Subject: High-vacuum pump for our bench instruments

We build bench-top mass spectrometers and small coaters, and we need a compact turbomolecular vacuum pump to go under their chambers. We would take 1,500 a year. It should be a middle-priced product: reliable first, but not a laboratory luxury.

At the inlet we need at least 200 L/s for nitrogen and an ultimate pressure below 1e-7 mbar. Our backing pump is a small dry one that may hold the line no lower than 4 mbar. The gases are clean: air, nitrogen, helium.

The inlet must be ISO-K100 (130 mm flange, 12 mm thick, 102 mm recess), held by claws with M8 x 35 bolts on a 145 mm circle. The backing line is KF16. We also want a G1/8 connection for dry nitrogen, and a way to vent slowly by hand.

The pump hangs upright from the chamber in an open frame, and stands by itself on the bench before fitting. Everything except the lead must fit in 190 x 190 mm and 210 mm of height, and weigh no more than 7.5 kg. We supply 24 V DC at up to 6 A and a start contact through a 15-way D-sub, and expect a signal when full speed is reached. There is no space for anything outside that envelope.

Room air is 5 to 40 °C, and the chamber flange is sometimes baked at 70 °C. Instruments get knocked while running, and the pump must survive that. Routine service should come no more often than every 18 months and be done from below, with the pump still on the chamber.

We take it that you have the usual vacuum maker's machine shop, with turning, milling, grinding and washing, and suppliers for castings, forgings, extrusions, pressings, mouldings, printed parts, plating, magnets, windings and electronics.

**Design reasoning**

**Speed through a fixed hole**

The flange fixes the hole. I keep a 98 mm clear bore. Less a 50.5 mm hub and three narrow arms, that leaves about 51 cm². Nitrogen arrives at 11.8 L/s per cm², so 605 L/s reach the blades and I must keep a third of them. That takes blades moving at a good part of the molecules' own 470 m/s.

At 60,000 rpm a 110 mm rotor has tips at π x 0.110 x 1,000 = 345.6 m/s. A calmer 40,000 rpm needs 165 mm tips for the same speed. With the 36 mm that casing and stator rims add to the diameter, that makes 201 mm, over the 190 allowed. So it is 60,000 rpm.

The top row has 12 open blades at 35 degrees, 13 mm high, for speed. Below it come rows of 28 and 32, then five of 40, for compression. Between the rows stand seven stator discs whose vanes lean the other way.

**What 4 mbar does to blades**

At 4 mbar a nitrogen molecule travels about 0.017 mm between collisions, so blades spaced in millimetres no longer pump. More rows would not help. I put a drag stage below them: a smooth drum running past helical grooves, which works at that pressure.

One pass down a drum of twice the length would add 35 mm to a pump already 188 mm tall, which is too much. So the gas goes down 24 grooves outside the drum and up 24 opposite-handed ones inside it. It then falls beside the motor to the backing port. The motor stands in a tower inside the drum, where it costs almost no height.

A wound carbon-fibre drum would grow less and allow closer gaps, but it is another part to make and join. I turn the drum in one with the rotor. Its hoop stress is density times speed squared: 2,810 x 272² = 208 MPa. 6061 yields near 275 MPa, which would leave little margin in the drum and none at the balancing holes. 7075-T6 yields near 480. The drum grows 208 / 71,000 x 44 = 0.13 mm a side, and 0.06 more at 80 °C. So I leave 0.45 mm outside it. Inside, 0.25 mm is enough, because that gap opens with speed.

The rotor is turned, then milled on five axes. The blades taper from root to tip, and the gaps between them have 1.5 mm root fillets. I estimate 270 MPa at the blade roots and 320 MPa at the balancing holes. The holes are the most stressed place in the rotor, and need an overspeed test. Whether the casing, its six M5 screws and the claws would hold a rotor that bursts or seizes must be worked out before release.

**Holding the rotor without oil at the top**

An oiled bearing in the inlet would put vapour into the customer's chamber. Two ball bearings below the rotor would avoid that, but the upper one could be reached only by lifting the rotor out, and service must be from below. Full magnetic levitation needs coils, sensors and amplifiers on every axis, too much for a middle-priced pump.

I use permanent magnets above and one ball bearing below. Three SmCo rings in the hub repel three NdFeB rings on a carrier, with 0.5 mm between them. The rotating rings are shrunk into the hub, since brittle magnets must stay in compression. The rotating stack stands 0.2 mm higher than the fixed one, which pulls the rotor up with about 40 N and preloads the ball bearing. That force depends on tenths of a millimetre, so the carrier is threaded M14 x 1 with nine notches: one notch is 0.11 mm. A three-armed 7075 spider, shrunk into the inlet, holds it.

A magnetic bearing gives way easily, so a knock needs a stop. A 5.7 mm pin on the shaft runs inside a dry 6 mm ball bearing with 0.15 mm clearance. The next gaps are 0.25 mm inside the drum at rest, about 0.26 mm outside it when fast and hot, and 0.5 mm between the magnets.

Once the ball bearing lets go of the shaft, the magnets would push the rotor up 1 mm against the stators. So a 7.4 mm shoulder below the pin meets the safety bearing's inner ring after 0.5 mm. Three faces held to 0.03 mm, half a notch, 0.15 mm in the magnets' heights and 0.05 mm of bearing play can take 0.35 mm of that, and a hot shaft 0.08 mm more. That leaves 0.07 mm in running. How hard a knock closes it against the rubber washers is still to be worked out; the safety bearing then turns with the shaft. With the errors the other way, the rotor stops at 0.85 mm.

The lower bearing is 8 x 22 x 7 with ceramic balls. At 15 mm mean diameter it runs at 900,000 mm x rpm; the next size up, 10 x 26, would pass a million. It sits in a bush on two O-rings between rubber washers. I estimate critical speeds near 70, 700 and 2,700 Hz, clear of the 1,000 Hz running speed. A felt wiper touches a conical nut under the bearing, and rotation drives the oil up the cone. The shaft would turn with this nut when it is undone, so a 3 mm key goes through the nut into the shaft's end and holds it.

**Getting stators between one-piece blades**

The rotor is solid, so each stator disc is two halves that slide in from the sides. That makes 14 halves a pump, 21,000 a year, which pays for progressive dies. They are 0.5 mm 5052 sheet with the vanes bent up. Turned 6061 spacers pinch their rims. The casing pushes the stack down on a rubber ring, which takes up the height errors and stops gas creeping round the outside.

Casing and base are turned from wrought 6061. Castings would save chips, but pores leak at 1e-7 mbar. A stainless casing would weigh about 4.8 kg instead of 1.6 and take the pump past 9 kg. Spacers, drag stators, nuts and port are turned too. The bottom plate is laser cut, and the felts are die cut.

**Drive in the base**

With nothing allowed outside, the board lies in a bay round the bearing boss, in air. Five glass-sealed pins take the motor phases and thermistor through the vacuum wall. The motor has two poles, so it needs only 1,000 Hz. Eight turns a phase round 0.25 mWb, with a winding factor of 0.97, give 2π x 1,000 x 8 x 0.00025 x 0.97 x √3 = 21 V between lines, under the 24 V supply.

I buy the bearings, magnets, sealed pins, O-rings, screws, thermistor and plug.

**Order of assembly**

The rotor is warmed to 135 °C, for an hour at most so as not to soften the 7075. It takes the chilled shaft and magnets, then the retainer and motor magnet, and is balanced as a whole. The base receives sealed pins, motor and lower bearing, then the drag stators and rotor, then the cone nut from below. Stator halves and spacers follow upward. The casing comes down with spider and fixed magnets already in it, the carrier half a turn high so that the safety bearing stays off the shaft's shoulder. After the screws, the magnet offset is set and locked through the inlet. Oil cartridge, ports, board, lead and bottom plate finish it.

**Against the brief**

- Nitrogen speed, 200 L/s: to be tested. I estimate 230. Air and helium are to be run too.
- Below 1e-7 mbar with 4 mbar backing: to be tested. I estimate 6e-8, and up to 5 mbar backing.
- ISO-K100, claw bolts, KF16: met. The flange is 130 x 12 with a 102.2 mm recess, and the casing narrows to 128 mm beside the bolts, whose hex heads reach in to 145 - 15 = 130 mm. The port's flange is 30 mm with a 17.2 mm recess.
- Nitrogen connection: met by a G1/8 port.
- Slow hand vent: a knobbed screw with a flat along its thread lets the air in; how slowly is to be tested.
- Envelope: met without a cooler, at 170 x 163 x 188 mm over port, plug and feet, against 190 x 190 x 210.
- Standing on the bench: met, on four feet 120 x 0.707 = 85 mm apart with the weight near their middle.
- Mass: met, at 6.5 kg against 7.5, again without a cooler.
- Supply: to be tested. Run-up is set at 120 W, or 5 A. The start input and speed signal are wired to the D-sub, but the controller's firmware is still to be written.
- 40 °C air and 70 °C bake: the air is to be tested, the bake is missed as drawn, and this is my main worry. I estimate the rotor at 76 °C in 40 °C air with no gas load, against a limit of 80. Baking or steady gas flow will probably need a cooler on the flat pad at the back, which the model doesn't have. Still to be worked out are how much heat a bake sends down the casing, and whether fins alone can shed it or a fan must be wired to the board. The cooler must fit within the 190 - 163 = 27 mm of depth and 7.5 - 6.5 = 1 kg still free, and be tested in a bake before release. A start at 5 °C, on thick oil, is to be tested as well.
- Knocks while running: to be tested.
- Service from below: met for the oil, whose cover comes out through the bottom plate after three screws. Changing the bearing with the pump on the chamber is to be tested. The key holds the shaft while the conical nut is undone, and the shoulder stops the rotor 0.5 mm short of the stators as drawn, or 1 - 0.85 = 0.15 mm with the stop's own errors at their worst. The seven spacers above the lowest stator can take 7 x 0.03 = 0.21 mm more, so at the very worst the rotor, at rest, would still touch it. The 1 mm above the rotor's rows must therefore grow by 0.21 - 0.15 = 0.06 mm, and by the errors in sheet thickness, the casing's shoulder and rotor height, which are still to be summed. Still to be tried are whether it then stays clear, drawing out the old bearing, with a puller that reaches between its balls, and centring the shaft in the new one. The interval is to be tested; I expect two years for the oil and four for the bearing.
- Price: not costed. Pieces and work at 1,500 a year have to be priced first. The claw groove, milled with a small ball cutter, takes an estimated 40 minutes a casing. A face-grooving tool is the first saving to make.

design.py (build123d, millimetres) builds the pieces and their assembly, and ends with product, the parts list, where each made piece names the folder of its shop programs. Its other words: bodies: what moves as one, the first standing still; joins: how the copies of a body hold; joints: a tree, each at 0 in the pose drawn; after: joints that move first; stops: copies that meet at the end of a range; cables: drawn only; order: each copy with the way it comes from, and how far; show: about six seconds of the product at work; comes_out: pulls right out; along: threaded on before the wire is fixed; beside: lies by the product; in_place: wound, tied or threaded where it sits; yearly: how many are made in a year; spec: the ratings, loads, sizes and flows of such a product; harnesses: wires and cables with their ends, holds and runs, cut to length; tolerances: datums, sizes and fits that matter, by piece. Part 1 of 2:

FILE: design.py
"""DN100 turbomolecular pump: eight rotor rows, a drag stage, hybrid bearings, and a 24 V drive in the base."""
from math import cos, radians, sin, tan

from build123d import *


# Levels (_Z) count from the base's underside, angles from +X.
# A turned section is (outside, inside), each a rising list of (diameter, height) or (diameter, height, chamfer).
BREAK, LEAD_IN, RELIEF = 0.3, 0.7, 2
LIGHT_PRESS, LIGHT_SHRINK, SHRINK, SHAFT_SHRINK, WIDE_SHRINK = 0.01, 0.04, 0.06, 0.065, 0.1  # interference on diameter
CLOSE, SLIP, BOND = 0.02, 0.04, 0.06  # play on diameter: to centre, to slide and for adhesive
CORD, CORD_ROOM, SEAL_W = 1.5, 1.15, 2.1  # small face seals, squeezed 23%
BIG_CORD, BIG_CORD_ROOM = 2.5, 1.9  # large FKM seals, squeezed 24%
M3_CLEAR, M3_DEPTH, M3_HEAD_ROOM, M4_DEPTH = 3.4, 7.5, 6, 9.5
DRILL_PAST = 2  # core hole beyond a blind thread

# Base
BASE_D, BASE_H, BASE_FLAT, FRONT, EARTH_AT = 168, 49, 74, 270, (28, 28)
BORE_D, DECK_Z, STEP_D, STEP_Z, TOWER_D, TOWER_Z = 120, 55, 74, 60, 54, 81
STACK_RING_D, STACK_FLOAT = 113, 0.5  # rubber ring that springs the stator stack
STACK_Z, SPIGOT_D = DECK_Z + STACK_FLOAT, BORE_D - SLIP
CORE_D, CORE_Z, CORE_H, MOTOR_ROOM_D, MOTOR_FLOOR_Z = 48, 59, 20, 45, 35.5
GUARD_D, SHAFT_HOLE_D, GUARD_Z = 21, 13, 55  # tube that keeps the wires off the shaft, and the oil under its long gap
BAY_D, BAY_Z, BOSS_D, BOSS_Z = 122, 18, 56, 5  # bay of the drive board
BOLT_CIRCLE, BOLTS, BOLT_SEAT_Z, BOLT_CLEAR, BOLT_HEAD_ROOM, BOLT_DEPTH = 136, 6, 19, 5.5, 10, 12  # M5
EXHAUST_D, EXHAUST_DEPTH, RISER_R, RISER_D, RISER_ANGLES = 16, 52, 32, 7, (236, 252)
PAD_ANGLE, PAD_HOLES = 90, ((-12, 12), (-12, 37))  # M4 for a cooler
G18_D, G18_PITCH, G18_CORE, G18_DEPTH, G18_SEAL, G18_RECESS = 9.73, 0.907, 8.8, 11, 10, 13.4  # G1/8 ports, ISO 228
CORES = {3: 2.5, 4: 3.3, 5: 4.2, 6: 5, G18_D: G18_CORE, 12: 11}
SPOT_R, SPOT_D = 83, 22
VENT_ANGLE, VENT_Z, VENT_BORE = 319, 35, 5
PURGE_ANGLE, PURGE_Z, PURGE_DEPTH = 190, 40, 62
LEAD_ANGLE, LEAD_Z, LEAD_D = 330, 8.2, 7

# Cable gland: run down to its head, the screw squeezes the packing 12% and so grips the lead
GLAND_D, GLAND_L, GLAND_NOSE, GLAND_HEAD_D, GLAND_HEAD_H, GLAND_FLATS, GLAND_FLAT_H = 12, 14, 1.5, 14, 4, 12, 3  # M12 x 1
LEAD_HOLE_D, LEAD_SPOT_D, PACKING_D, PACKING_L, PACKING_ROOM = 7.5, 14.5, CORES[GLAND_D], 5, 4.4

# Lower bearing and its oil cartridge; the soft mount puts the second critical speed near 700 Hz
BEARING_BORE, BEARING_RACE_D, BEARING_D, BEARING_H, BEARING_Z = 8, 12.5, 22, 7, 24
SEAT_D, BUSH_D, BUSH_H, BUSH_LIP_D = 28, 27.8, 8.5, 19
BUSH_GROOVE_D, BUSH_GROOVE_W, BUSH_GROOVES = 25.5, 2, (1.2, 5.3)
DAMPER_D, DAMPER_BORE, DAMPER_T, DAMPER_ROOM, SHIM_D, SHIM_T = 27.5, 20, 1, 0.8, 26, 0.2
SEAT_TOP_Z, SEAT_Z = BEARING_Z + BUSH_H + DAMPER_ROOM + SHIM_T, BEARING_Z - DAMPER_ROOM
DISC_D, DISC_BORE, DISC_H, DISC_PINS, DISC_PIN_D, DISC_PIN_DEPTH = 32, 16, 6, 23, 3, 3.5  # M32 x 1
OIL_D, OIL_Z, CUP_D, CUP_BORE, CUP_H, CUP_FLOOR = 34, 17, 33.6, 30.6, 11.7, 1.5
CUP_LIP_D, CUP_LIP_H, PULL_D, PULL_NECK_D, PULL_H, PULL_ROOM = 29.6, 0.7, 14, 10, 4, 0.25  # the lip keeps the felts in; the knob pulls all out
FELT_D, FELT_BORE, FELT_T, WIPER_T, TONGUE_W, TONGUE_GAP = 31, 15, 3, 2, 4, 9
CONE_D, CONE_TIP_D, CONE_H, CONE_LAND, CONE_FLATS, CONE_FLAT_H, CONE_PILOT, CONE_THREAD = 12, 8.5, 16, 2, 7, 3, 2.5, 11.5
COVER_T, COVER_SEAL, COVER_CIRCLE, COVER_SINK = 6, 36, 47, 3.5

# Casing; the inlet is ISO-K100 (ISO 1609)
TOP_Z, FLANGE_D, FLANGE_T, RECESS_D, RECESS_DEPTH = 183, 130, 12, 102.2, 4.5
CLAW_D, CLAW_W, CLAW_DEPTH, CLAW_ROOT = 120, 5, 2, 1.1  # square flanks for the claws; the roots are rounded for the cutter
INLET_D, LEDGE_D, LEDGE_DEPTH, BODY_D, SHOULDER_DEPTH = 100, 98, 11, 146, 48
THROAT_D, THROAT_FROM, THROAT_TO = 128, 31, 41  # room for M8 x 35 claw bolts on their 145 circle
NECK_D, NECK_BORE, NECK_DEPTH, TOP_SHROUD_D, SEAL_STEP_D = 112, 104, 21, 112, 126.8
CASING_H = TOP_Z - BASE_H

# Rotor: it turns clockwise seen from the inlet; 345 m/s at the tips at 60,000 rpm
ROTOR_Z, ROTOR_H, ROTOR_ANGLE, HUB_D = 84, 84.5, 19.5, 50.5
TIP_D, UPPER_WAIST_D, LOWER_WAIST_D, BELL_D, BELL_TOP_D, BELL_H = 110, 54, 74, 60, 40, 15
ROOT_EDGE, TIP_EDGE, ROOT_R = 2.4, 1.4, 1.5  # the taper keeps the blade roots under 0.6 of yield
LOWER_STAGES, LOWER_FOOT, LOWER_PITCH = 5, 5, 7
ROWS = (  # foot, height, root diameter, blades, blade angle
    *[(LOWER_FOOT + k * LOWER_PITCH, 3, 82 if k else 89, 40, 22) for k in range(LOWER_STAGES)],
    (40, 4, 76, 32, 24), (50, 4, 66, 28, 24),  # denser toward the outlet
    (60, 13, 56, 12, 35))
ROTOR_BORE, WELL_D, WELL_FLOOR = 16, 30, 56
TRIM_PLANES, TRIM_HOLES, TRIM_DEPTH = ((LOWER_WAIST_D, 10), (UPPER_WAIST_D, 57)), 8, 5  # two rings of M3 holes for balancing screws
RETAINER_D, RETAINER_BORE, RETAINER_T, MARK_W, MARK_DEPTH, MARK_ANGLES = 48, 34, 1.5, 1.5, 0.4, (25, 130, 250)
RETAINER_SEAT_D, RETAINER_SPIGOT, RETAINER_LIP_D, RETAINER_LIP_H, RETAINER_AIR = 40, 6.5, 30, 2, 0.2  # it seats on the magnets

# Magnet bearing: the rotor's stack stands higher than the fixed one and so pulls about 40 N on the ball bearing
RINGS, RING_H, OUTER_RING, INNER_RING, MAGNET_OFFSET = 3, 4, (34, 28), (27, 21), 0.2  # stacked with like poles facing
MAGNET_SEAT, MAGNET_MOUTH = ROTOR_H - RETAINER_SPIGOT - RINGS * RING_H, ROTOR_H - RETAINER_SPIGOT - RETAINER_AIR
MAGNET_SEAT_D = OUTER_RING[0] - WIDE_SHRINK  # SmCo grows with the hub: 0.03 of squeeze is left at 80 C and full speed
FIXED_Z = ROTOR_Z + MAGNET_SEAT - MAGNET_OFFSET
SAFETY_BORE, SAFETY_D, SAFETY_H, SAFETY_GAP = 6, 13, 5, 0.15
STOP_D, STOP_GAP = 7.4, 0.5  # the shaft's shoulder under the safety bearing's inner ring stops the rotor halfway to the stators
NUT_D, NUT_THREAD, NUT_H, NUT_FLATS, NUT_FLAT_H = 27.4, 20, 6, 24, 3  # M20 x 1; wider than the fixed rings, it leads them into the rotor's
NUT_LIP_D, NUT_AIR, NUT_FOOT = 11, 0.4, 1.4  # the nut's lip shuts the safety bearing in

# Spider and the notched carrier on its post
SPIDER_Z = TOP_Z - LEDGE_DEPTH
ARMS, ARM_W, ARM_TIP_W, ARM_H, ARM_TIP_H, SLOPE_FROM_D, SLOPE_TO_D, SPIDER_ANGLE = 3, 5.5, 6, 8, 4, 63, 91, 2.3
SPIDER_HUB_D, SPIDER_BLEND, LOCK_D, LOCK_L = 21.5, 10, 6, 20
POST_D, POST_PILOT, POST_THREAD, POST_L, LOCK_CLEAR, LOCK_THREAD = 16, 6, 14, 14, 6.6, 12  # M14 x 1
CARRIER_D, NOTCHES, NOTCH_D, NOTCH_ANGLE = 31, 9, 3, 9
CARRIER_Z = FIXED_Z - NUT_H
CARRIER_H, CARRIER_FLOOR, CARRIER_RUN_OUT, CARRIER_BLEED_D, CARRIER_BLEED_R = 27.2, 11, 1.6, 1.5, 4

# Shaft and motor
SHAFT_Z = BEARING_Z + BEARING_H
SHAFT_D, SHAFT_THREAD, SHAFT_TAIL, JOURNAL_L, COLLAR_D = 12, 6, 17, 9, 20
HOLD_KEY, HOLD_DEPTH, HOLD_HOLE = 3, 3, 3.8  # a key through the cone nut holds the shaft
MAGNET_D, MAGNET_H, CAN_D, MAGNET_Z = 18, 22, 19.6, CORE_Z - 1
CORE_BORE, SLOTS, SLOT_FROM_D, SLOT_TO_D, TOOTH_W, SLOT_MOUTH = 21, 12, 24, 39, 2.6, 1  # narrow mouths keep eddy heat out of the sleeve
END_TURN_D, END_TURN_BORE, END_TURN_H, LINER = 42, 23, 7, 0.3
THERMISTOR, THERMISTOR_R, THERMISTOR_ANGLE, LEADS_R = (3, 6, 2), 17, 43, 18

# Drag stage: down the right-handed outer grooves, up the left-handed inner ones
DRUM_D, DRUM_BORE, DRUM_L, DRUM_ROOT_BORE = 88, 85, 35, 80
OUTER_GAP, INNER_GAP = 0.45, 0.25  # at rest; the drum grows 0.13 a side at speed, and 0.06 more at 80 C
STARTS, DRAG_LEAD, GROOVE_W, OUTER_GROOVE, INNER_GROOVE = 24, 96, 3, 2, 2
OUTER_DRAG_H, INNER_DRAG_H, INNER_FOOT_D, INNER_FOOT_H = 40, 36.5, 78, 3
TROUGH_D, TROUGH_BORE, TROUGH_DEPTH, TROUGH_PLAY = 100, 75, 8, 0.5  # the stage reaches down into the base
OUTER_DRAG_BORE, INNER_DRAG_D = DRUM_D + 2 * OUTER_GAP, DRUM_BORE - 2 * INNER_GAP

# Stator halves and spacers; the rims reach in over the blade tips, so that no gas flies straight back along the tip gaps
SHEET_T, STATOR_D, RIM_BORE, VANE_TIP_R, SPOKE_W, SLIT, BEND_R, BEND_K = 0.5, 117, 109, 54, 1.2, 0.6, 0.5, 0.38
UPPER_STATOR = (56, 62.6, 31.8, 20, 30)  # bore, inner rim's diameter, vane root radius, vanes in a half, vane angle
LOWER_STATOR = (76, 82.6, 41.8, 30, 25)
STATOR_SPLIT, FIRST_SPOKE, ROW_GAP = 0.1, 1.2, 1
SPACER_D, SHROUD_D, SKIRT_BORE, SKIRT_H, REGISTER_D, REGISTER_H = 119.9, 111.2, 117.3, 1.5, 117.1, 1.3
STATOR_SEATS = [ROTOR_Z + foot + height + ROW_GAP for foot, height, *_ in ROWS[:-1]]
SHORT_H, MIDDLE_H, TALL_H = [high - low - SHEET_T for low, high in zip(STATOR_SEATS, STATOR_SEATS[1:])][-3:]
STACK_TOP = STATOR_SEATS[-1] + SHEET_T + SHORT_H - BASE_H

# Foreline port, KF16 (ISO 2861)
PORT_X, PORT_Z, PORT_L, PORT_TUBE_D, PORT_BORE, PORT_SPIGOT = -14, 28, 15, 18, 14, 3
KF_D, KF_RIM, KF_TAPER, KF_RECESS_D, KF_RECESS = 30, 3, 15, 17.2, 2.5
PORT_PLATE_W, PORT_PLATE_T, PORT_EAR_T = 22, 5, 2
PORT_PLATE_H, PORT_CORNER, PORT_SCREWS = 41, 2, (16, 34)

# Vent screw, drive board, feedthrough, bottom plate and plug
KNOB_D, KNOB_H, VENT_STEM, VENT_FLAT, VENT_LAND = 20, 10, 9, 3.6, 0.3
BOARD_D, BOARD_BORE, BOARD_T, BOARD_LIFT, BOARD_CIRCLE, BOARD_HOLE = 119, 59, 1.6, 5, 108, 3.2
BOARD_SCREWS = (100, 210, 310, 350)
FEED_R, FEED_HOLE_D, FEED_D, FEED_T, FEED_SCREWS, PINS, PIN_CIRCLE, PIN_D, PIN_HOLE = 44, 12, 30, 2.5, 23, 5, 7, 1, 1.3
FEED_DEPTH, FEED_SPIGOT, PIN_ABOVE, PIN_BELOW = 27, 4, 7, 8
FEED_NETS = ("U", "V", "NTC", "GND", "W")  # pins 1 to 5, anticlockwise seen from the motor
SOCKET_X, SOCKET_PEG_D = 40.3, 3  # Micro-Fit header for the lead
LEAD_CORES = (  # net, header pin, D-sub pin, colour, amps
    ("START", "1", "3", "white", 0.01), ("GND", "2", "8", "black", 2.5), ("VIN", "3", "1", "red", 2.5),
    ("NORMAL", "4", "15", "yellow", 0.05), ("GND", "5", "13", "blue", 2.5), ("VIN", "6", "6", "brown", 2.5))
LEAD_WAY = ((98, -35, 12), (105, 0, 10), (100, 55, 8))
PLATE_D, PLATE_BORE, PLATE_T, PLATE_CIRCLE, PLATE_ANGLE, FOOT_D, FOOT_H, FOOT_CIRCLE = 144, 57, 2, 132, 30, 12, 3, 120
FLOOR = FOOT_H + PLATE_T
PLUG_AT, PLUG_ANGLE, HOOD_L, HOOD_W, HOOD_H, JACK_SPAN = (80, 81), -35, 47, 40, 16, 33.3  # D-sub 15 (IEC 60807-3)
HOOD_SCREW_X, HOOD_SCREW_SPAN, THUMB_D, THUMB_L = 14, 26, 6.5, 7

CASING = (
    [(BODY_D, 0, LEAD_IN), (BODY_D, CASING_H - SHOULDER_DEPTH, LEAD_IN), (THROAT_D, CASING_H - THROAT_TO),
     (THROAT_D, CASING_H - THROAT_FROM), (NECK_D, CASING_H - NECK_DEPTH),
     (NECK_D, CASING_H - FLANGE_T), (FLANGE_D, CASING_H - FLANGE_T), (FLANGE_D, CASING_H, BREAK)],
    [(SEAL_STEP_D, 0), (SEAL_STEP_D, BIG_CORD_ROOM), (BORE_D, BIG_CORD_ROOM, BREAK), (BORE_D, STACK_TOP), (TOP_SHROUD_D, STACK_TOP),
     (TOP_SHROUD_D, CASING_H - NECK_DEPTH - 5), (NECK_BORE, CASING_H - NECK_DEPTH + 2), (NECK_BORE, CASING_H - FLANGE_T - 2),
     (LEDGE_D, CASING_H - FLANGE_T), (LEDGE_D, CASING_H - LEDGE_DEPTH), (INLET_D, CASING_H - LEDGE_DEPTH),
     (INLET_D, CASING_H - RECESS_DEPTH, LEAD_IN), (RECESS_D, CASING_H - RECESS_DEPTH), (RECESS_D, CASING_H, BREAK)])
BASE = (
    [(BASE_D, 0, LEAD_IN), (BASE_D, BASE_H, LEAD_IN), (SPIGOT_D, BASE_H), (SPIGOT_D, STACK_Z - BIG_CORD_ROOM, BREAK),
     (STACK_RING_D, STACK_Z - BIG_CORD_ROOM), (STACK_RING_D, DECK_Z), (STEP_D + WIDE_SHRINK, DECK_Z), (STEP_D + WIDE_SHRINK, STEP_Z, BREAK),
     (TOWER_D, STEP_Z), (TOWER_D, TOWER_Z, BREAK)],
    [(OIL_D, 0), (OIL_D, OIL_Z), (DISC_D, OIL_Z), (DISC_D, SEAT_Z), (SEAT_D, SEAT_Z, BREAK), (SEAT_D, SEAT_TOP_Z),
     (SHAFT_HOLE_D, SEAT_TOP_Z), (SHAFT_HOLE_D, GUARD_Z), (MOTOR_ROOM_D, GUARD_Z), (MOTOR_ROOM_D, CORE_Z),
     (CORE_D, CORE_Z), (CORE_D, TOWER_Z, LEAD_IN)])
WAISTS = (DRUM_D, *[LOWER_WAIST_D] * LOWER_STAGES, UPPER_WAIST_D, UPPER_WAIST_D, HUB_D)
ROTOR = (
    [(DRUM_D, -DRUM_L, BREAK),
     *[corner for (foot, height, *_), below, above in zip(ROWS, WAISTS, WAISTS[1:])
       for corner in ((below, foot), (TIP_D, foot), (TIP_D, foot + height), (above, foot + height))],
     (HUB_D, ROTOR_H, BREAK)],
    [(DRUM_BORE, -DRUM_L), (DRUM_BORE, 0), (DRUM_ROOT_BORE, ROWS[0][0]), (BELL_D, ROWS[0][0]), (BELL_TOP_D, BELL_H), (ROTOR_BORE, BELL_H, LEAD_IN),
     (ROTOR_BORE, WELL_FLOOR), (WELL_D, WELL_FLOOR), (WELL_D, MAGNET_SEAT), (MAGNET_SEAT_D, MAGNET_SEAT),
     (MAGNET_SEAT_D, MAGNET_MOUTH, BREAK), (RETAINER_SEAT_D, MAGNET_MOUTH), (RETAINER_SEAT_D, ROTOR_H, BREAK)])
COLLAR_FROM, COLLAR_TO = MAGNET_Z + MAGNET_H - SHAFT_Z, ROTOR_Z + BELL_H - SHAFT_Z
PIN_FROM, PIN_TO, SHAFT_PIN_D = ROTOR_Z + WELL_FLOOR - 1 - SHAFT_Z, CARRIER_Z + SAFETY_H - SHAFT_Z, SAFETY_BORE - 2 * SAFETY_GAP
STOP_TO = CARRIER_Z - STOP_GAP - SHAFT_Z
SHAFT_NECK_D = SHAFT_THREAD - 1.4
SHAFT = (
    [(SHAFT_THREAD, -SHAFT_TAIL, LEAD_IN), (SHAFT_THREAD, -JOURNAL_L - RELIEF), (SHAFT_NECK_D, -JOURNAL_L - RELIEF), (SHAFT_NECK_D, -JOURNAL_L),
     (BEARING_BORE, -JOURNAL_L, BREAK), (BEARING_BORE, 0), (SHAFT_D - BOND, 0, BREAK), (SHAFT_D - BOND, COLLAR_FROM),
     (COLLAR_D, COLLAR_FROM, BREAK), (COLLAR_D, COLLAR_TO, BREAK), (ROTOR_BORE + SHAFT_SHRINK, COLLAR_TO),
     (ROTOR_BORE + SHAFT_SHRINK, PIN_FROM, LEAD_IN), (STOP_D, PIN_FROM), (STOP_D, STOP_TO),
     (SHAFT_PIN_D, STOP_TO), (SHAFT_PIN_D, PIN_TO, BREAK)],
    [(0, -SHAFT_TAIL), (0, PIN_TO)])
RETAINER = (
    [(RETAINER_SEAT_D + SHRINK, -RETAINER_SPIGOT, BREAK), (RETAINER_SEAT_D + SHRINK, RETAINER_AIR), (RETAINER_D, RETAINER_AIR),
     (RETAINER_D, RETAINER_T, BREAK)],
    [(RETAINER_LIP_D, -RETAINER_SPIGOT), (RETAINER_LIP_D, RETAINER_LIP_H - RETAINER_SPIGOT), (RETAINER_BORE, RETAINER_LIP_H - RETAINER_SPIGOT),
     (RETAINER_BORE, RETAINER_T, BREAK)])
POST_NECK_D = POST_THREAD - 1.4
SPIDER = (
    [(POST_THREAD, -POST_L, LEAD_IN), (POST_THREAD, -POST_PILOT - RELIEF), (POST_NECK_D, -POST_PILOT - RELIEF), (POST_NECK_D, -POST_PILOT),
     (POST_D - SLIP, -POST_PILOT, BREAK), (POST_D - SLIP, 0), (INLET_D + WIDE_SHRINK, 0, BREAK), (INLET_D + WIDE_SHRINK, ARM_TIP_H),
     (SLOPE_TO_D, ARM_TIP_H), (SLOPE_FROM_D, ARM_H)],
    [(LOCK_CLEAR, -POST_L), (LOCK_CLEAR, ARM_H - LOCK_THREAD), (LOCK_D, ARM_H - LOCK_THREAD), (LOCK_D, ARM_H)])
CARRIER_SHOULDER, CARRIER_NECK_D = NUT_H + RINGS * RING_H, NUT_THREAD - 1.4
CARRIER_HEAD = CARRIER_SHOULDER + 2 * RETAINER_LIP_H
CARRIER = (
    [(NUT_THREAD, 0, LEAD_IN), (NUT_THREAD, NUT_H), (CARRIER_NECK_D, NUT_H), (CARRIER_NECK_D, NUT_H + RELIEF),
     (INNER_RING[1] - CLOSE, NUT_H + RELIEF), (INNER_RING[1] - CLOSE, CARRIER_SHOULDER), (INNER_RING[0], CARRIER_SHOULDER),
     (INNER_RING[0], CARRIER_HEAD), (CARRIER_D, CARRIER_HEAD), (CARRIER_D, CARRIER_H)],
    [(SAFETY_D - LIGHT_PRESS, 0, BREAK), (SAFETY_D - LIGHT_PRESS, SAFETY_H), (SAFETY_D - 2, SAFETY_H), (SAFETY_D - 2, SAFETY_H + 1),
     (0, SAFETY_H + 1), (0, CARRIER_FLOOR), (POST_THREAD - 1, CARRIER_FLOOR), (POST_THREAD - 1, CARRIER_FLOOR + CARRIER_RUN_OUT),
     (POST_THREAD, CARRIER_FLOOR + CARRIER_RUN_OUT), (POST_THREAD, CARRIER_H - POST_PILOT), (POST_D, CARRIER_H - POST_PILOT),
     (POST_D, CARRIER_H, BREAK)])
MAGNET_NUT = (
    [(NUT_D, -NUT_FOOT, LEAD_IN), (NUT_D, NUT_H, BREAK)],
    [(NUT_LIP_D, -NUT_FOOT), (NUT_LIP_D, -NUT_AIR), (NUT_THREAD, -NUT_AIR), (NUT_THREAD, NUT_H)])
MOTOR_CAN = ([(CAN_D, 0), (CAN_D, MAGNET_H)], [(MAGNET_D - LIGHT_SHRINK, 0), (MAGNET_D - LIGHT_SHRINK, MAGNET_H, BREAK)])
OUTER_DRAG_TOP = STATOR_SEATS[0] - STACK_Z + TROUGH_DEPTH
OUTER_DRAG = (
    [(TROUGH_D - TROUGH_PLAY, 0, BREAK), (TROUGH_D - TROUGH_PLAY, TROUGH_DEPTH), (SPIGOT_D, TROUGH_DEPTH, BREAK),
     (SPIGOT_D, OUTER_DRAG_TOP - REGISTER_H, BREAK), (REGISTER_D, OUTER_DRAG_TOP - REGISTER_H), (REGISTER_D, OUTER_DRAG_TOP)],
    [(OUTER_DRAG_BORE, 0), (OUTER_DRAG_BORE, OUTER_DRAG_H), (SHROUD_D, OUTER_DRAG_H), (SHROUD_D, OUTER_DRAG_TOP)])
INNER_DRAG = (
    [(INNER_FOOT_D, 0), (INNER_FOOT_D, INNER_FOOT_H), (INNER_DRAG_D, INNER_FOOT_H), (INNER_DRAG_D, INNER_DRAG_H)],
    [(TROUGH_BORE + TROUGH_PLAY, 0), (TROUGH_BORE + TROUGH_PLAY, TROUGH_DEPTH + TROUGH_PLAY), (STEP_D, TROUGH_DEPTH + TROUGH_PLAY, BREAK),
     (STEP_D, INNER_DRAG_H)])
BUSH = (
    [(BUSH_D, 0), *[corner for z in BUSH_GROOVES for corner in
                    ((BUSH_D, z), (BUSH_GROOVE_D, z), (BUSH_GROOVE_D, z + BUSH_GROOVE_W), (BUSH_D, z + BUSH_GROOVE_W))], (BUSH_D, BUSH_H)],
    [(BEARING_D - LIGHT_PRESS, 0, BREAK), (BEARING_D - LIGHT_PRESS, BEARING_H), (BUSH_LIP_D, BEARING_H), (BUSH_LIP_D, BUSH_H)])
BEARING_DISC = ([(DISC_D, 0), (DISC_D, DISC_H, LEAD_IN)], [(DISC_BORE, 0), (DISC_BORE, DISC_H, BREAK)])
CONE_NUT = (
    [(CONE_TIP_D, -CONE_H), (CONE_D, -CONE_LAND), (CONE_D, 0)],
    [(0, -CONE_H), (0, -CONE_PILOT), (BEARING_BORE + CLOSE, -CONE_PILOT), (BEARING_BORE + CLOSE, 0)])
OIL_CUP = (
    [(PULL_D, -PULL_H), (PULL_D, -RELIEF), (PULL_NECK_D, -RELIEF), (PULL_NECK_D, 0), (CUP_D, 0), (CUP_D, CUP_H, BREAK)],
    [(0, -PULL_H), (0, CUP_FLOOR), (CUP_BORE, CUP_FLOOR), (CUP_BORE, CUP_H - CUP_LIP_H), (CUP_LIP_D, CUP_H - CUP_LIP_H), (CUP_LIP_D, CUP_H)])
OIL_COVER = ([(BOSS_D, -COVER_T, LEAD_IN), (BOSS_D, 0, BREAK)], [(0, -COVER_T), (0, 0)])
KF_BACK = PORT_L - KF_RIM - (KF_D - PORT_TUBE_D) / 2 * tan(radians(KF_TAPER))
PORT_BLANK_D = 47
PORT = (
    [(EXHAUST_D - 0.2, -PORT_SPIGOT, BREAK), (EXHAUST_D - 0.2, 0), (PORT_BLANK_D, 0), (PORT_BLANK_D, PORT_PLATE_T), (PORT_TUBE_D, PORT_PLATE_T),
     (PORT_TUBE_D, KF_BACK), (KF_D, PORT_L - KF_RIM), (KF_D, PORT_L, BREAK)],
    [(PORT_BORE, -PORT_SPIGOT), (PORT_BORE, PORT_L - KF_RECESS), (KF_RECESS_D, PORT_L - KF_RECESS), (KF_RECESS_D, PORT_L)])
VENT_NECK_D = G18_CORE - 0.4
VENT_SCREW = (
    [(G18_D, -VENT_STEM, LEAD_IN), (G18_D, -RELIEF), (VENT_NECK_D, -RELIEF), (VENT_NECK_D, 0), (KNOB_D, 0, LEAD_IN), (KNOB_D, KNOB_H, LEAD_IN)],
    [(0, -VENT_STEM), (0, KNOB_H)])
GLAND_NECK_D = GLAND_D - 1.4
GLAND_SCREW = (
    [(GLAND_NECK_D, -GLAND_L), (GLAND_NECK_D, GLAND_NOSE - GLAND_L), (GLAND_D, GLAND_NOSE - GLAND_L, BREAK), (GLAND_D, -RELIEF),
     (GLAND_NECK_D, -RELIEF), (GLAND_NECK_D, 0), (GLAND_HEAD_D, 0), (GLAND_HEAD_D, GLAND_HEAD_H, BREAK)],
    [(LEAD_HOLE_D, -GLAND_L), (LEAD_HOLE_D, GLAND_HEAD_H, LEAD_IN)])

UP, DOWN = (Align.CENTER, Align.CENTER, Align.MIN), (Align.CENTER, Align.CENTER, Align.MAX)


def spacer_section(height):
    """The skirt drops over a stator's rim and onto the register of the ring below."""
    return ([(SPACER_D, -SKIRT_H), (SPACER_D, height - REGISTER_H), (REGISTER_D, height - REGISTER_H), (REGISTER_D, height)],
            [(SKIRT_BORE, -SKIRT_H, BREAK), (SKIRT_BORE, 0), (SHROUD_D, 0), (SHROUD_D, height)])


def polar(radius, angle, z=0):
    return (radius * cos(radians(angle)), radius * sin(radians(angle)), z)


def side(angle, radius, z=0):
    """An upright plane on the base's side: its z points outward, its y up."""
    return Plane(polar(radius, angle, z), x_dir=polar(1, angle + 90), z_dir=polar(1, angle))


VENT, PURGE, LEAD = side(VENT_ANGLE, SPOT_R, VENT_Z), side(PURGE_ANGLE, SPOT_R, PURGE_Z), side(LEAD_ANGLE, SPOT_R, LEAD_Z)
RISERS = [polar(RISER_R, angle, STEP_Z) for angle in (*RISER_ANGLES, VENT_ANGLE)]
BOLT_HOLES = [polar(BOLT_CIRCLE / 2, 360 / BOLTS * k) for k in range(BOLTS)]
PLATE_HOLES = [polar(PLATE_CIRCLE / 2, PLATE_ANGLE + 120 * k) for k in range(3)]
COVER_HOLES = [polar(COVER_CIRCLE / 2, 120 * k, BOSS_Z) for k in range(3)]
BOARD_HOLES = [polar(BOARD_CIRCLE / 2, angle, BAY_Z) for angle in BOARD_SCREWS]
FEED_HOLES = [tuple(side(PURGE_ANGLE, FEED_R, BAY_Z).from_local_coords((way * FEED_SCREWS / 2, 0))) for way in (-1, 1)]
TRIM_RINGS = [[side(360 / TRIM_HOLES * k, d / 2, z) for k in range(TRIM_HOLES)] for d, z in TRIM_PLANES]
TRIM_SCREWS = [Rotation(0, 0, ROTOR_ANGLE) * hole.location for ring in TRIM_RINGS for hole in ring[::TRIM_HOLES // 2]]  # each rotor takes its own set


def half_section(outside, inside):
    corners = outside + inside[::-1]
    with BuildSketch(Plane.XZ) as half:
        Polygon(*[(d / 2, z) for d, z, *_ in corners], align=None)
        for d, z, size in (corner for corner in corners if len(corner) == 3):
            chamfer(half.vertices().sort_by_distance((d / 2, z))[0], size)
    return half.sketch


def tapped(thread_d, depth):
    """A blind thread along -z, with its core hole."""
    with BuildPart() as hole:
        Cylinder(thread_d / 2, depth, align=DOWN)
        Cylinder(CORES[thread_d] / 2, depth + DRILL_PAST, align=DOWN)
    return hole.part


def make_turned(section):
    with BuildPart() as piece:
        revolve(half_section(*section))
    return piece.part


def make_ring(outside, bore, height):
    with BuildPart() as ring:
        Cylinder(outside / 2, height, align=UP)
        Hole(bore / 2)
    return ring.part


def make_casing():
    with BuildPart() as casing:
        revolve(half_section(*CASING))
        with BuildSketch(Plane.XZ) as claw_groove, Locations((CLAW_D / 2, CASING_H - FLANGE_T)):
            Rectangle(CLAW_W, CLAW_DEPTH, align=(Align.CENTER, Align.MIN))
            fillet(claw_groove.vertices().group_by(Axis.Y)[-1], CLAW_ROOT)
        revolve(mode=Mode.SUBTRACT)
        with PolarLocations(BOLT_CIRCLE / 2, BOLTS):
            add(tapped(5, BOLT_DEPTH), rotation=(180, 0, 0), mode=Mode.SUBTRACT)
    return casing.part


def make_base():
    with BuildPart() as base:
        revolve(half_section(*BASE))
        for angle in (FRONT, PAD_ANGLE):
            split(bisect_by=side(angle, BASE_FLAT), keep=Keep.BOTTOM)
        with Locations((0, 0, DECK_Z - TROUGH_DEPTH)):
            add(make_ring(TROUGH_D, TROUGH_BORE, TROUGH_DEPTH), mode=Mode.SUBTRACT)
        with Locations((0, 0, MOTOR_FLOOR_Z)):  # channel for the motor's wires
            add(make_ring(MOTOR_ROOM_D, GUARD_D, GUARD_Z - MOTOR_FLOOR_Z), mode=Mode.SUBTRACT)
        # Drive bay round the bearing boss
        add(make_ring(BAY_D, BOSS_D, BAY_Z), mode=Mode.SUBTRACT)
        Cylinder(BAY_D / 2, BOSS_Z, align=UP, mode=Mode.SUBTRACT)
        with PolarLocations(BOLT_CIRCLE / 2, BOLTS):
            Hole(BOLT_CLEAR / 2)
            Cylinder(BOLT_HEAD_ROOM / 2, BOLT_SEAT_Z, align=UP, mode=Mode.SUBTRACT)
        with Locations(*PLATE_HOLES, *COVER_HOLES, *BOARD_HOLES, *FEED_HOLES):
            add(tapped(3, M3_DEPTH), rotation=(180, 0, 0), mode=Mode.SUBTRACT)
        # Exhaust: two risers into the foreline drilling
        with Locations(side(FRONT, BASE_FLAT)), Locations((PORT_X, PORT_Z)):
            Hole(EXHAUST_D / 2, EXHAUST_DEPTH)
            Hole(EXHAUST_D / 2 + SEAL_W, CORD_ROOM)
            with GridLocations(*PORT_SCREWS, 2, 2):
                add(tapped(3, M3_DEPTH), mode=Mode.SUBTRACT)
        with Locations(*RISERS):
            Hole(RISER_D / 2, STEP_Z - PORT_Z)
        # The vent leads behind the drag stage; the purge leads into the motor room and carries the motor's wires
        with Locations(VENT, PURGE):
            Cylinder(SPOT_D / 2, BASE_D / 2 - SPOT_R, align=UP, mode=Mode.SUBTRACT)
            Hole(G18_RECESS / 2, CORD_ROOM)
            add(tapped(G18_D, G18_DEPTH), mode=Mode.SUBTRACT)
        with Locations(VENT):
            Hole(VENT_BORE / 2, SPOT_R - RISER_R)
        with Locations(PURGE):
            Hole(G18_CORE / 2, PURGE_DEPTH)
        with Locations(Location(polar(FEED_R, PURGE_ANGLE, BAY_Z), (180, 0, 0))):
            Hole(FEED_HOLE_D / 2, FEED_DEPTH)
            Hole(FEED_HOLE_D / 2 + SEAL_W, CORD_ROOM)
        with Locations(LEAD):
            Cylinder(LEAD_SPOT_D / 2, BASE_D / 2 - SPOT_R, align=UP, mode=Mode.SUBTRACT)
            Hole(LEAD_HOLE_D / 2, SPOT_R - BAY_D / 2 + DRILL_PAST)
            Hole(PACKING_D / 2, GLAND_L + PACKING_ROOM)
            Hole(GLAND_D / 2, GLAND_L)
        with Locations(side(PAD_ANGLE, BASE_FLAT)), Locations(*PAD_HOLES):
            add(tapped(4, M4_DEPTH), mode=Mode.SUBTRACT)
        with Locations(side(FRONT, BASE_FLAT)), Locations(EARTH_AT):
            add(tapped(4, M4_DEPTH), mode=Mode.SUBTRACT)
    return base.part


def blade_gap(foot, height, root_d, blades, angle):
    """The room between two blades: a wedge with a flat floor, slanted at the blade angle."""
    half, lean = radians(180 / blades), height / tan(radians(angle))
    near, far = root_d / 2, TIP_D / 2 + 2
    near_w, far_w = (r * tan(half) - edge / 2 / cos(half) for r, edge in ((near, ROOT_EDGE), (far, TIP_EDGE)))
    with BuildPart() as gap:
        with BuildSketch(Plane((0, lean / 2, foot))) as wedge:
            Polygon((near, near_w), (near, -near_w), (far, -far_w), (far, far_w), align=None)
            fillet(wedge.vertices().group_by(Axis.X)[0], ROOT_R)
        extrude(amount=height / sin(radians(angle)), dir=Vector(0, -lean, height).normalized())
    return gap.part


def make_rotor():
    with BuildPart() as rotor:
        revolve(half_section(*ROTOR))
        for row in ROWS:
            with PolarLocations(0, row[3]):
                add(blade_gap(*row), mode=Mode.SUBTRACT)
        for ring in TRIM_RINGS:
            with Locations(*ring):
                add(tapped(3, TRIM_DEPTH), mode=Mode.SUBTRACT)
    return rotor.part


def make_shaft():
    with BuildPart() as shaft:
        revolve(half_section(*SHAFT))
        with BuildSketch(Plane.XY.offset(-SHAFT_TAIL)):  # socket for the holding key
            RegularPolygon(HOLD_KEY / 2, 6, major_radius=False)
        extrude(amount=HOLD_DEPTH, mode=Mode.SUBTRACT)
    return shaft.part


def make_magnet_retainer():
    with BuildPart() as retainer:
        revolve(half_section(*RETAINER))
        with Locations(*[Rotation(0, 0, angle) for angle in MARK_ANGLES]), Locations((RETAINER_D / 2, 0, RETAINER_T)):  # index marks for balancing
            Box(RETAINER_D / 2, MARK_W, MARK_DEPTH, align=DOWN, mode=Mode.SUBTRACT)
    return retainer.part


def spider_outline():
    flank = [(0, ARM_W / 2), (SLOPE_FROM_D / 2, ARM_W / 2), (INLET_D / 2 + 1, ARM_TIP_W / 2)]
    with BuildSketch() as outline:
        Circle(SPIDER_HUB_D / 2)
        with PolarLocations(0, ARMS):
            Polygon(*[(x, -y) for x, y in flank], *flank[::-1], align=None)
        fillet(outline.vertices().sort_by_distance((0, 0))[:2 * ARMS], SPIDER_BLEND)
    return outline.sketch


def make_spider():
    with BuildPart() as spider:
        revolve(half_section(*SPIDER))
        extrude(spider_outline(), POST_L, both=True, mode=Mode.INTERSECT)
    return spider.part


def make_magnet_carrier():
    """Turned by its notches to set the magnets' offset; the lock screw on its floor then jams the thread."""
    with BuildPart() as carrier:
        revolve(half_section(*CARRIER))
        with Locations((0, 0, CARRIER_HEAD)), PolarLocations(CARRIER_D / 2, NOTCHES):
            Cylinder(NOTCH_D / 2, CARRIER_H - CARRIER_HEAD, align=UP, mode=Mode.SUBTRACT)
        with Locations((CARRIER_BLEED_R, 0)):
            Hole(CARRIER_BLEED_D / 2)
    return carrier.part


def make_magnet_nut():
    with BuildPart() as nut:
        revolve(half_section(*MAGNET_NUT))
        with Locations((0, 0, -NUT_FOOT)), GridLocations(0, NUT_FLATS + NUT_D, 1, 2):
            Box(NUT_D, NUT_D, NUT_FLAT_H, align=UP, mode=Mode.SUBTRACT)
    return nut.part


def bend_allowance(angle):
    return radians(angle) * (BEND_R + BEND_K * SHEET_T)


def flat_vane(root_r, vanes, angle):
    """Corners of a vane in the blank, from the end of its bend to the slit at the next spoke."""
    bend_end = SPOKE_W / 2 + bend_allowance(angle)
    free = [Vector(r, -SPOKE_W / 2 - SLIT).rotate(Axis.Z, 180 / vanes) for r in (VANE_TIP_R, root_r)]
    return [(root_r, bend_end), (VANE_TIP_R, bend_end), *[(corner.X, corner.Y) for corner in free]]


def make_stator(bore, rim_d, root_r, vanes, angle):
    """Half a stator disc. Its vanes rise from flat spokes, so that it slides in over the spacer below."""
    hinge = Axis((0, SPOKE_W / 2, BEND_R + SHEET_T), (1, 0, 0))
    with BuildPart() as vane:
        with BuildSketch(Plane((0, -bend_allowance(angle), 0))):
            Polygon(*flat_vane(root_r, vanes, angle), align=None)
        flat = extrude(amount=SHEET_T, mode=Mode.PRIVATE)
        revolve(flat.faces().sort_by(Axis.Y)[0], hinge, angle)
        add(flat.rotate(hinge, angle))
    with BuildPart() as stator:
        with BuildSketch():
            Circle(STATOR_D / 2)
            Circle(RIM_BORE / 2, mode=Mode.SUBTRACT)
            Circle(rim_d / 2)
            with PolarLocations(RIM_BORE / 4 + 1, vanes, FIRST_SPOKE, 180):
                Rectangle(RIM_BORE / 2, SPOKE_W)
            Circle(bore / 2, mode=Mode.SUBTRACT)
            with Locations((0, STATOR_SPLIT / 2)):
                Rectangle(STATOR_D, STATOR_D, align=(Align.CENTER, Align.MIN), mode=Mode.INTERSECT)
        extrude(amount=SHEET_T)
        with PolarLocations(0, vanes, FIRST_SPOKE, 180):
            add(vane.part)
    return stator.part


def drag_groove(d, depth, height, lefthand):
    """One helical channel, as deep on both sides of diameter d."""
    with BuildPart() as groove:
        with BuildLine():
            Helix(DRAG_LEAD, height + 2 * GROOVE_W, d / 2, center=(0, 0, -GROOVE_W), lefthand=lefthand)
        with BuildSketch(Plane.XZ), Locations((d / 2, -GROOVE_W)):
            Rectangle(2 * depth, GROOVE_W)
        sweep(is_frenet=True)
    return groove.part


def make_outer_drag_stator():
    with BuildPart() as stator:
        revolve(half_section(*OUTER_DRAG))
        with PolarLocations(0, STARTS):
            add(drag_groove(OUTER_DRAG_BORE, OUTER_GROOVE, OUTER_DRAG_H, False), mode=Mode.SUBTRACT)
    return stator.part


def make_inner_drag_stator():
    with BuildPart() as stator:
        revolve(half_section(*INNER_DRAG))
        with PolarLocations(0, STARTS):
            add(drag_groove(INNER_DRAG_D, INNER_GROOVE, INNER_DRAG_H, True), mode=Mode.SUBTRACT)
    return stator.part


def motor_slots(liner):
    with BuildSketch() as slots:
        Circle(SLOT_TO_D / 2 - liner)
        Circle(SLOT_FROM_D / 2 + liner, mode=Mode.SUBTRACT)
        with PolarLocations(CORE_D / 4, SLOTS):
            Rectangle(CORE_D / 2, TOOTH_W + 2 * liner, mode=Mode.SUBTRACT)
    return slots.sketch


def make_motor_core():
    with BuildPart() as core:
        with BuildSketch():
            Circle((CORE_D - BOND) / 2)
            Circle(CORE_BORE / 2, mode=Mode.SUBTRACT)
            add(motor_slots(0), mode=Mode.SUBTRACT)
            with PolarLocations(CORE_BORE / 2, SLOTS, 180 / SLOTS):
                Rectangle(2 * (SLOT_FROM_D - CORE_BORE), SLOT_MOUTH, mode=Mode.SUBTRACT)
        extrude(amount=CORE_H)
    return core.part


def make_motor_winding():
    """Two poles, three phases in star, 8 turns a phase round 0.25 mWb: 21 V peak between lines at 1000 Hz."""
    with BuildPart() as winding:
        extrude(motor_slots(LINER), CORE_H)
        with Locations((0, 0, -END_TURN_H), (0, 0, CORE_H)):
            add(make_ring(END_TURN_D, END_TURN_BORE, END_TURN_H))
    return winding.part


def make_bearing_disc():
    with BuildPart() as disc:
        revolve(half_section(*BEARING_DISC))
        with PolarLocations(DISC_PINS / 2, 2):
            Hole(DISC_PIN_D / 2, DISC_PIN_DEPTH)
    return disc.part


def make_cone_nut():
    """Centred on the journal; run-up tightens its right-hand thread. The cone lifts oil from the wiper into the bearing."""
    with BuildPart() as nut:
        revolve(half_section(*CONE_NUT))
        add(tapped(SHAFT_THREAD, CONE_THREAD), mode=Mode.SUBTRACT)
        Hole(HOLD_HOLE / 2, CONE_H + 1)  # lets the holding key through to the shaft
        with BuildSketch(Plane.XY.offset(-CONE_H)):  # hexagon for a socket
            Circle(CONE_D / 2)
            RegularPolygon(CONE_FLATS / 2, 6, major_radius=False, mode=Mode.SUBTRACT)
        extrude(amount=CONE_FLAT_H, mode=Mode.SUBTRACT)
    return nut.part


def make_oil_wiper():
    with BuildPart() as wiper:
        with BuildSketch():
            Circle(FELT_D / 2)
            Circle(FELT_BORE / 2, mode=Mode.SUBTRACT)
            Rectangle(FELT_BORE + 1, TONGUE_W)
            Rectangle(TONGUE_GAP, TONGUE_W, mode=Mode.SUBTRACT)
        extrude(amount=WIPER_T)
    return wiper.part


def make_oil_cover():
    with BuildPart() as cover:
        revolve(half_section(*OIL_COVER))
        with BuildSketch():
            Circle(COVER_SEAL / 2 + SEAL_W)
            Circle(COVER_SEAL / 2, mode=Mode.SUBTRACT)
        extrude(amount=-CORD_ROOM, mode=Mode.SUBTRACT)
        Hole(PULL_D / 2 + 2 * PULL_ROOM, PULL_H + PULL_ROOM)
        with Locations(Location((0, 0, -COVER_T), (180, 0, 0))), PolarLocations(COVER_CIRCLE / 2, len(COVER_HOLES)):
            CounterBoreHole(M3_CLEAR / 2, M3_HEAD_ROOM / 2, COVER_SINK)
    return cover.part


def make_foreline_port():
    with BuildPart() as port:
        revolve(half_section(*PORT))
        with BuildSketch():
            Circle(PORT_BLANK_D)
            RectangleRounded(PORT_PLATE_W, PORT_PLATE_H, PORT_CORNER, mode=Mode.SUBTRACT)
        extrude(amount=PORT_PLATE_T, mode=Mode.SUBTRACT)
        with BuildSketch(Plane.XY.offset(PORT_EAR_T)):  # the screw heads lie in notched corners
            with GridLocations(PORT_SCREWS[0] + M3_HEAD_ROOM, PORT_SCREWS[1] + M3_HEAD_ROOM, 2, 2):
                RectangleRounded(2 * M3_HEAD_ROOM, 2 * M3_HEAD_ROOM, M3_HEAD_ROOM / 2)
        extrude(amount=PORT_PLATE_T - PORT_EAR_T, mode=Mode.SUBTRACT)
        with GridLocations(*PORT_SCREWS, 2, 2):
            Hole(M3_CLEAR / 2)
    return port.part


def make_vent_screw():
    """Its head shuts on an O-ring; unscrewed, it lets air in along the flat."""
    with BuildPart() as screw:
        revolve(half_section(*VENT_SCREW))
        with Locations((0, VENT_FLAT + G18_D / 2, -VENT_LAND)):
            Box(G18_D, G18_D, VENT_STEM, align=DOWN, mode=Mode.SUBTRACT)
    return screw.part


def make_gland_screw():
    with BuildPart() as screw:
        revolve(half_section(*GLAND_SCREW))
        with Locations((0, 0, GLAND_HEAD_H)), GridLocations(0, GLAND_FLATS + GLAND_HEAD_D, 1, 2):
            Box(GLAND_HEAD_D, GLAND_HEAD_D, GLAND_FLAT_H, align=DOWN, mode=Mode.SUBTRACT)
    return screw.part


def make_bottom_plate():
    with BuildPart() as plate:
        Cylinder(PLATE_D / 2, PLATE_T, align=UP)
        Hole(PLATE_BORE / 2)
        with Locations(*PLATE_HOLES):
            Hole(M3_CLEAR / 2)
    return plate.part


def make_drive_board():
    """It hangs with its parts downward; its +x points at the lead. Its controller needs firmware, which is not part of this design."""
    with BuildPart() as board:
        Cylinder(BOARD_D / 2, BOARD_T, align=UP)
        Hole(BOARD_BORE / 2)
        with Locations(*[polar(BOARD_CIRCLE / 2, LEAD_ANGLE - angle) for angle in BOARD_SCREWS]):
            Hole(BOARD_HOLE / 2)
        with Locations((SOCKET_X, 0)):
            Hole(SOCKET_PEG_D / 2)
        with PolarLocations(FEED_R, 1, LEAD_ANGLE - PURGE_ANGLE), PolarLocations(PIN_CIRCLE / 2, PINS):
            Hole(PIN_HOLE / 2)
    return board.part


# Bought parts; screw heads are plain cylinders
def make_screw(d, length, head_d, head_h, key):
    with BuildPart() as screw:
        Cylinder(d / 2, length, align=DOWN)
        if head_h:
            Cylinder(head_d / 2, head_h, align=UP)
        with BuildSketch(Plane.XY.offset(head_h)):
            RegularPolygon(key / 2, 6, major_radius=False)
        extrude(amount=-key / 2, mode=Mode.SUBTRACT)
    return screw.part


def make_o_ring(bore, cord):
    with BuildPart() as ring:
        Torus((bore + cord) / 2, cord / 2)
    return ring.part


def make_chamfered_ring(outside, bore, height):
    return make_turned(([(outside, 0, BREAK), (outside, height, BREAK)], [(bore, 0, BREAK), (bore, height, BREAK)]))


def make_foot():
    with BuildPart() as foot:
        Cone(FOOT_D / 2 - 1, FOOT_D / 2, FOOT_H, align=DOWN)
    return foot.part


def make_thermistor():
    with BuildPart() as thermistor:
        Box(*THERMISTOR, align=DOWN)
    return thermistor.part


def make_feedthrough():
    with BuildPart() as feedthrough:
        Cylinder(FEED_D / 2, FEED_T, align=DOWN)
        Cylinder(FEED_HOLE_D / 2 - 0.1, FEED_SPIGOT, align=UP)
        with GridLocations(0, FEED_SCREWS, 1, 2):
            Hole(M3_CLEAR / 2)
        with Locations((0, 0, -PIN_BELOW)), PolarLocations(PIN_CIRCLE / 2, PINS):
            Cylinder(PIN_D / 2, PIN_BELOW + PIN_ABOVE, align=UP)
    return feedthrough.part


def make_plug():
    """Metal hood with two thumbscrews; the lead leaves at the origin, toward +x."""
    with BuildPart() as plug:
        with Locations((-HOOD_L / 2, 0)):
            Box(HOOD_L, HOOD_W, HOOD_H)
        fillet(plug.edges().filter_by(Axis.Z), 2)
        chamfer(plug.faces().filter_by(Axis.Z).edges(), 0.8)
        with BuildSketch(Plane.XY.offset(HOOD_H / 2)), Locations((-HOOD_L / 2, 0)):
            RectangleRounded(HOOD_L - 8, HOOD_W - 7, 2)
        extrude(amount=-0.6, mode=Mode.SUBTRACT)
        with Locations((-HOOD_SCREW_X, 0, HOOD_H / 2)), GridLocations(0, HOOD_SCREW_SPAN, 1, 2):
            Hole(3, 4)
        with BuildSketch(Plane.YZ.offset(-HOOD_L)) as shell:
            Trapezoid(26, 8.4, 80)
            fillet(shell.vertices(), 2)
        extrude(amount=-6)
        with Locations(Plane.YZ), GridLocations(JACK_SPAN, 0, 2, 1):
            Cylinder(THUMB_D / 2, THUMB_L, align=UP)
            with Locations((0, 0, THUMB_L)):
                Box(0.8, THUMB_D, 3, mode=Mode.SUBTRACT)
            with Locations((0, 0, -HOOD_L)):
                Cylinder(1.4, 4, align=DOWN)
    return plug.part


def level(z, angle=0, radius=0):
    return Location(polar(radius, angle, FLOOR + z), (0, 0, angle))


def seal_in(face):
    """The place of a small O-ring in its recess under a face."""
    return face * Location((0, 0, -CORD_ROOM / 2))


ON_BASE, HEAD_DOWN = level(0), Rotation(180, 0, 0)
AT_PORT = ON_BASE * side(FRONT, BASE_FLAT).location * Location((PORT_X, PORT_Z))
AT_VENT, AT_PURGE, AT_LEAD = (ON_BASE * face.location for face in (VENT, PURGE, LEAD))
PACKING_AT = AT_LEAD * Location((0, 0, -GLAND_L - PACKING_ROOM / 2))
BOARD_Z, FELT_Z, WINDING_Z = BAY_Z - BOARD_LIFT, BOSS_Z + CUP_FLOOR, CORE_Z - END_TURN_H
AT_BOARD, AT_FEED = level(BOARD_Z, LEAD_ANGLE) * HEAD_DOWN, level(BAY_Z, PURGE_ANGLE, FEED_R)
FEED_PINS = [AT_FEED * Location((0, 0, PIN_ABOVE)) * pin for pin in PolarLocations(PIN_CIRCLE / 2, PINS)]  # for wires and board alike

if __name__ == "__main__":
    upper_stator, lower_stator = make_stator(*UPPER_STATOR), make_stator(*LOWER_STATOR)
    short_spacer = make_turned(spacer_section(SHORT_H))
    outer_magnet, inner_magnet = make_chamfered_ring(*OUTER_RING, RING_H), make_chamfered_ring(*INNER_RING, RING_H)
    felt, damper = make_ring(FELT_D, FELT_BORE, FELT_T), make_ring(DAMPER_D, DAMPER_BORE, DAMPER_T)
    bush_ring, plug_seal = make_o_ring(BUSH_GROOVE_D, CORD), make_o_ring(G18_SEAL, CORD)
    casing_screw, cap_screw = make_screw(5, 40, 8.5, 5, 4), make_screw(3, 8, 5.5, 3, 2.5)
    button_screw, board_screw = make_screw(3, 8, 5.7, 1.65, 2), make_screw(3, 12, 5.5, 3, 2.5)
    board_spacer, foot, trim_screw = make_ring(6, BOARD_HOLE, BOARD_LIFT), make_foot(), make_screw(3, 4, 0, 0, 1.5)
    squeeze = (DAMPER_T - DAMPER_ROOM) / 2

    assembly = Compound(children=[
        ON_BASE * make_base(),  # Base-1
        level(BASE_H) * make_casing(),  # Casing-1
        level(BASE_H + BIG_CORD_ROOM / 2) * make_o_ring(BORE_D, BIG_CORD),  # Casing seal-1
        *[level(BOLT_SEAT_Z, 360 / BOLTS * k, BOLT_CIRCLE / 2) * HEAD_DOWN * casing_screw for k in range(BOLTS)],  # Casing screw
        level(SPIDER_Z, SPIDER_ANGLE) * make_spider(),  # Spider-1
        level(CARRIER_Z, NOTCH_ANGLE) * make_magnet_carrier(),  # Magnet carrier-1
        *[level(FIXED_Z + k * RING_H) * inner_magnet for k in range(RINGS)],  # Fixed magnet
        level(CARRIER_Z) * make_magnet_nut(),  # Magnet nut-1
        level(CARRIER_Z) * make_chamfered_ring(SAFETY_D, SAFETY_BORE, SAFETY_H),  # Safety bearing-1
        level(CARRIER_Z + CARRIER_FLOOR + LOCK_L) * make_screw(LOCK_D, LOCK_L, 0, 0, 3),  # Lock screw-1
        level(ROTOR_Z, ROTOR_ANGLE) * make_rotor(),  # Rotor-1
        level(SHAFT_Z) * make_shaft(),  # Shaft-1
        *[level(ROTOR_Z + MAGNET_SEAT + k * RING_H) * outer_magnet for k in range(RINGS)],  # Rotor magnet
        level(ROTOR_Z + ROTOR_H) * make_magnet_retainer(),  # Magnet retainer-1
        *[level(ROTOR_Z) * hole * trim_screw for hole in TRIM_SCREWS],  # Balancing screw
        level(MAGNET_Z) * make_chamfered_ring(MAGNET_D, SHAFT_D, MAGNET_H),  # Motor magnet-1
        level(MAGNET_Z) * make_turned(MOTOR_CAN),  # Magnet sleeve-1
        level(CORE_Z) * make_motor_core(),  # Motor core-1
        level(CORE_Z) * make_motor_winding(),  # Motor winding-1
        level(WINDING_Z, THERMISTOR_ANGLE, THERMISTOR_R) * make_thermistor(),  # Thermistor-1
        level(STACK_Z - BIG_CORD_ROOM / 2) * make_o_ring(STACK_RING_D, BIG_CORD),  # Stack ring-1
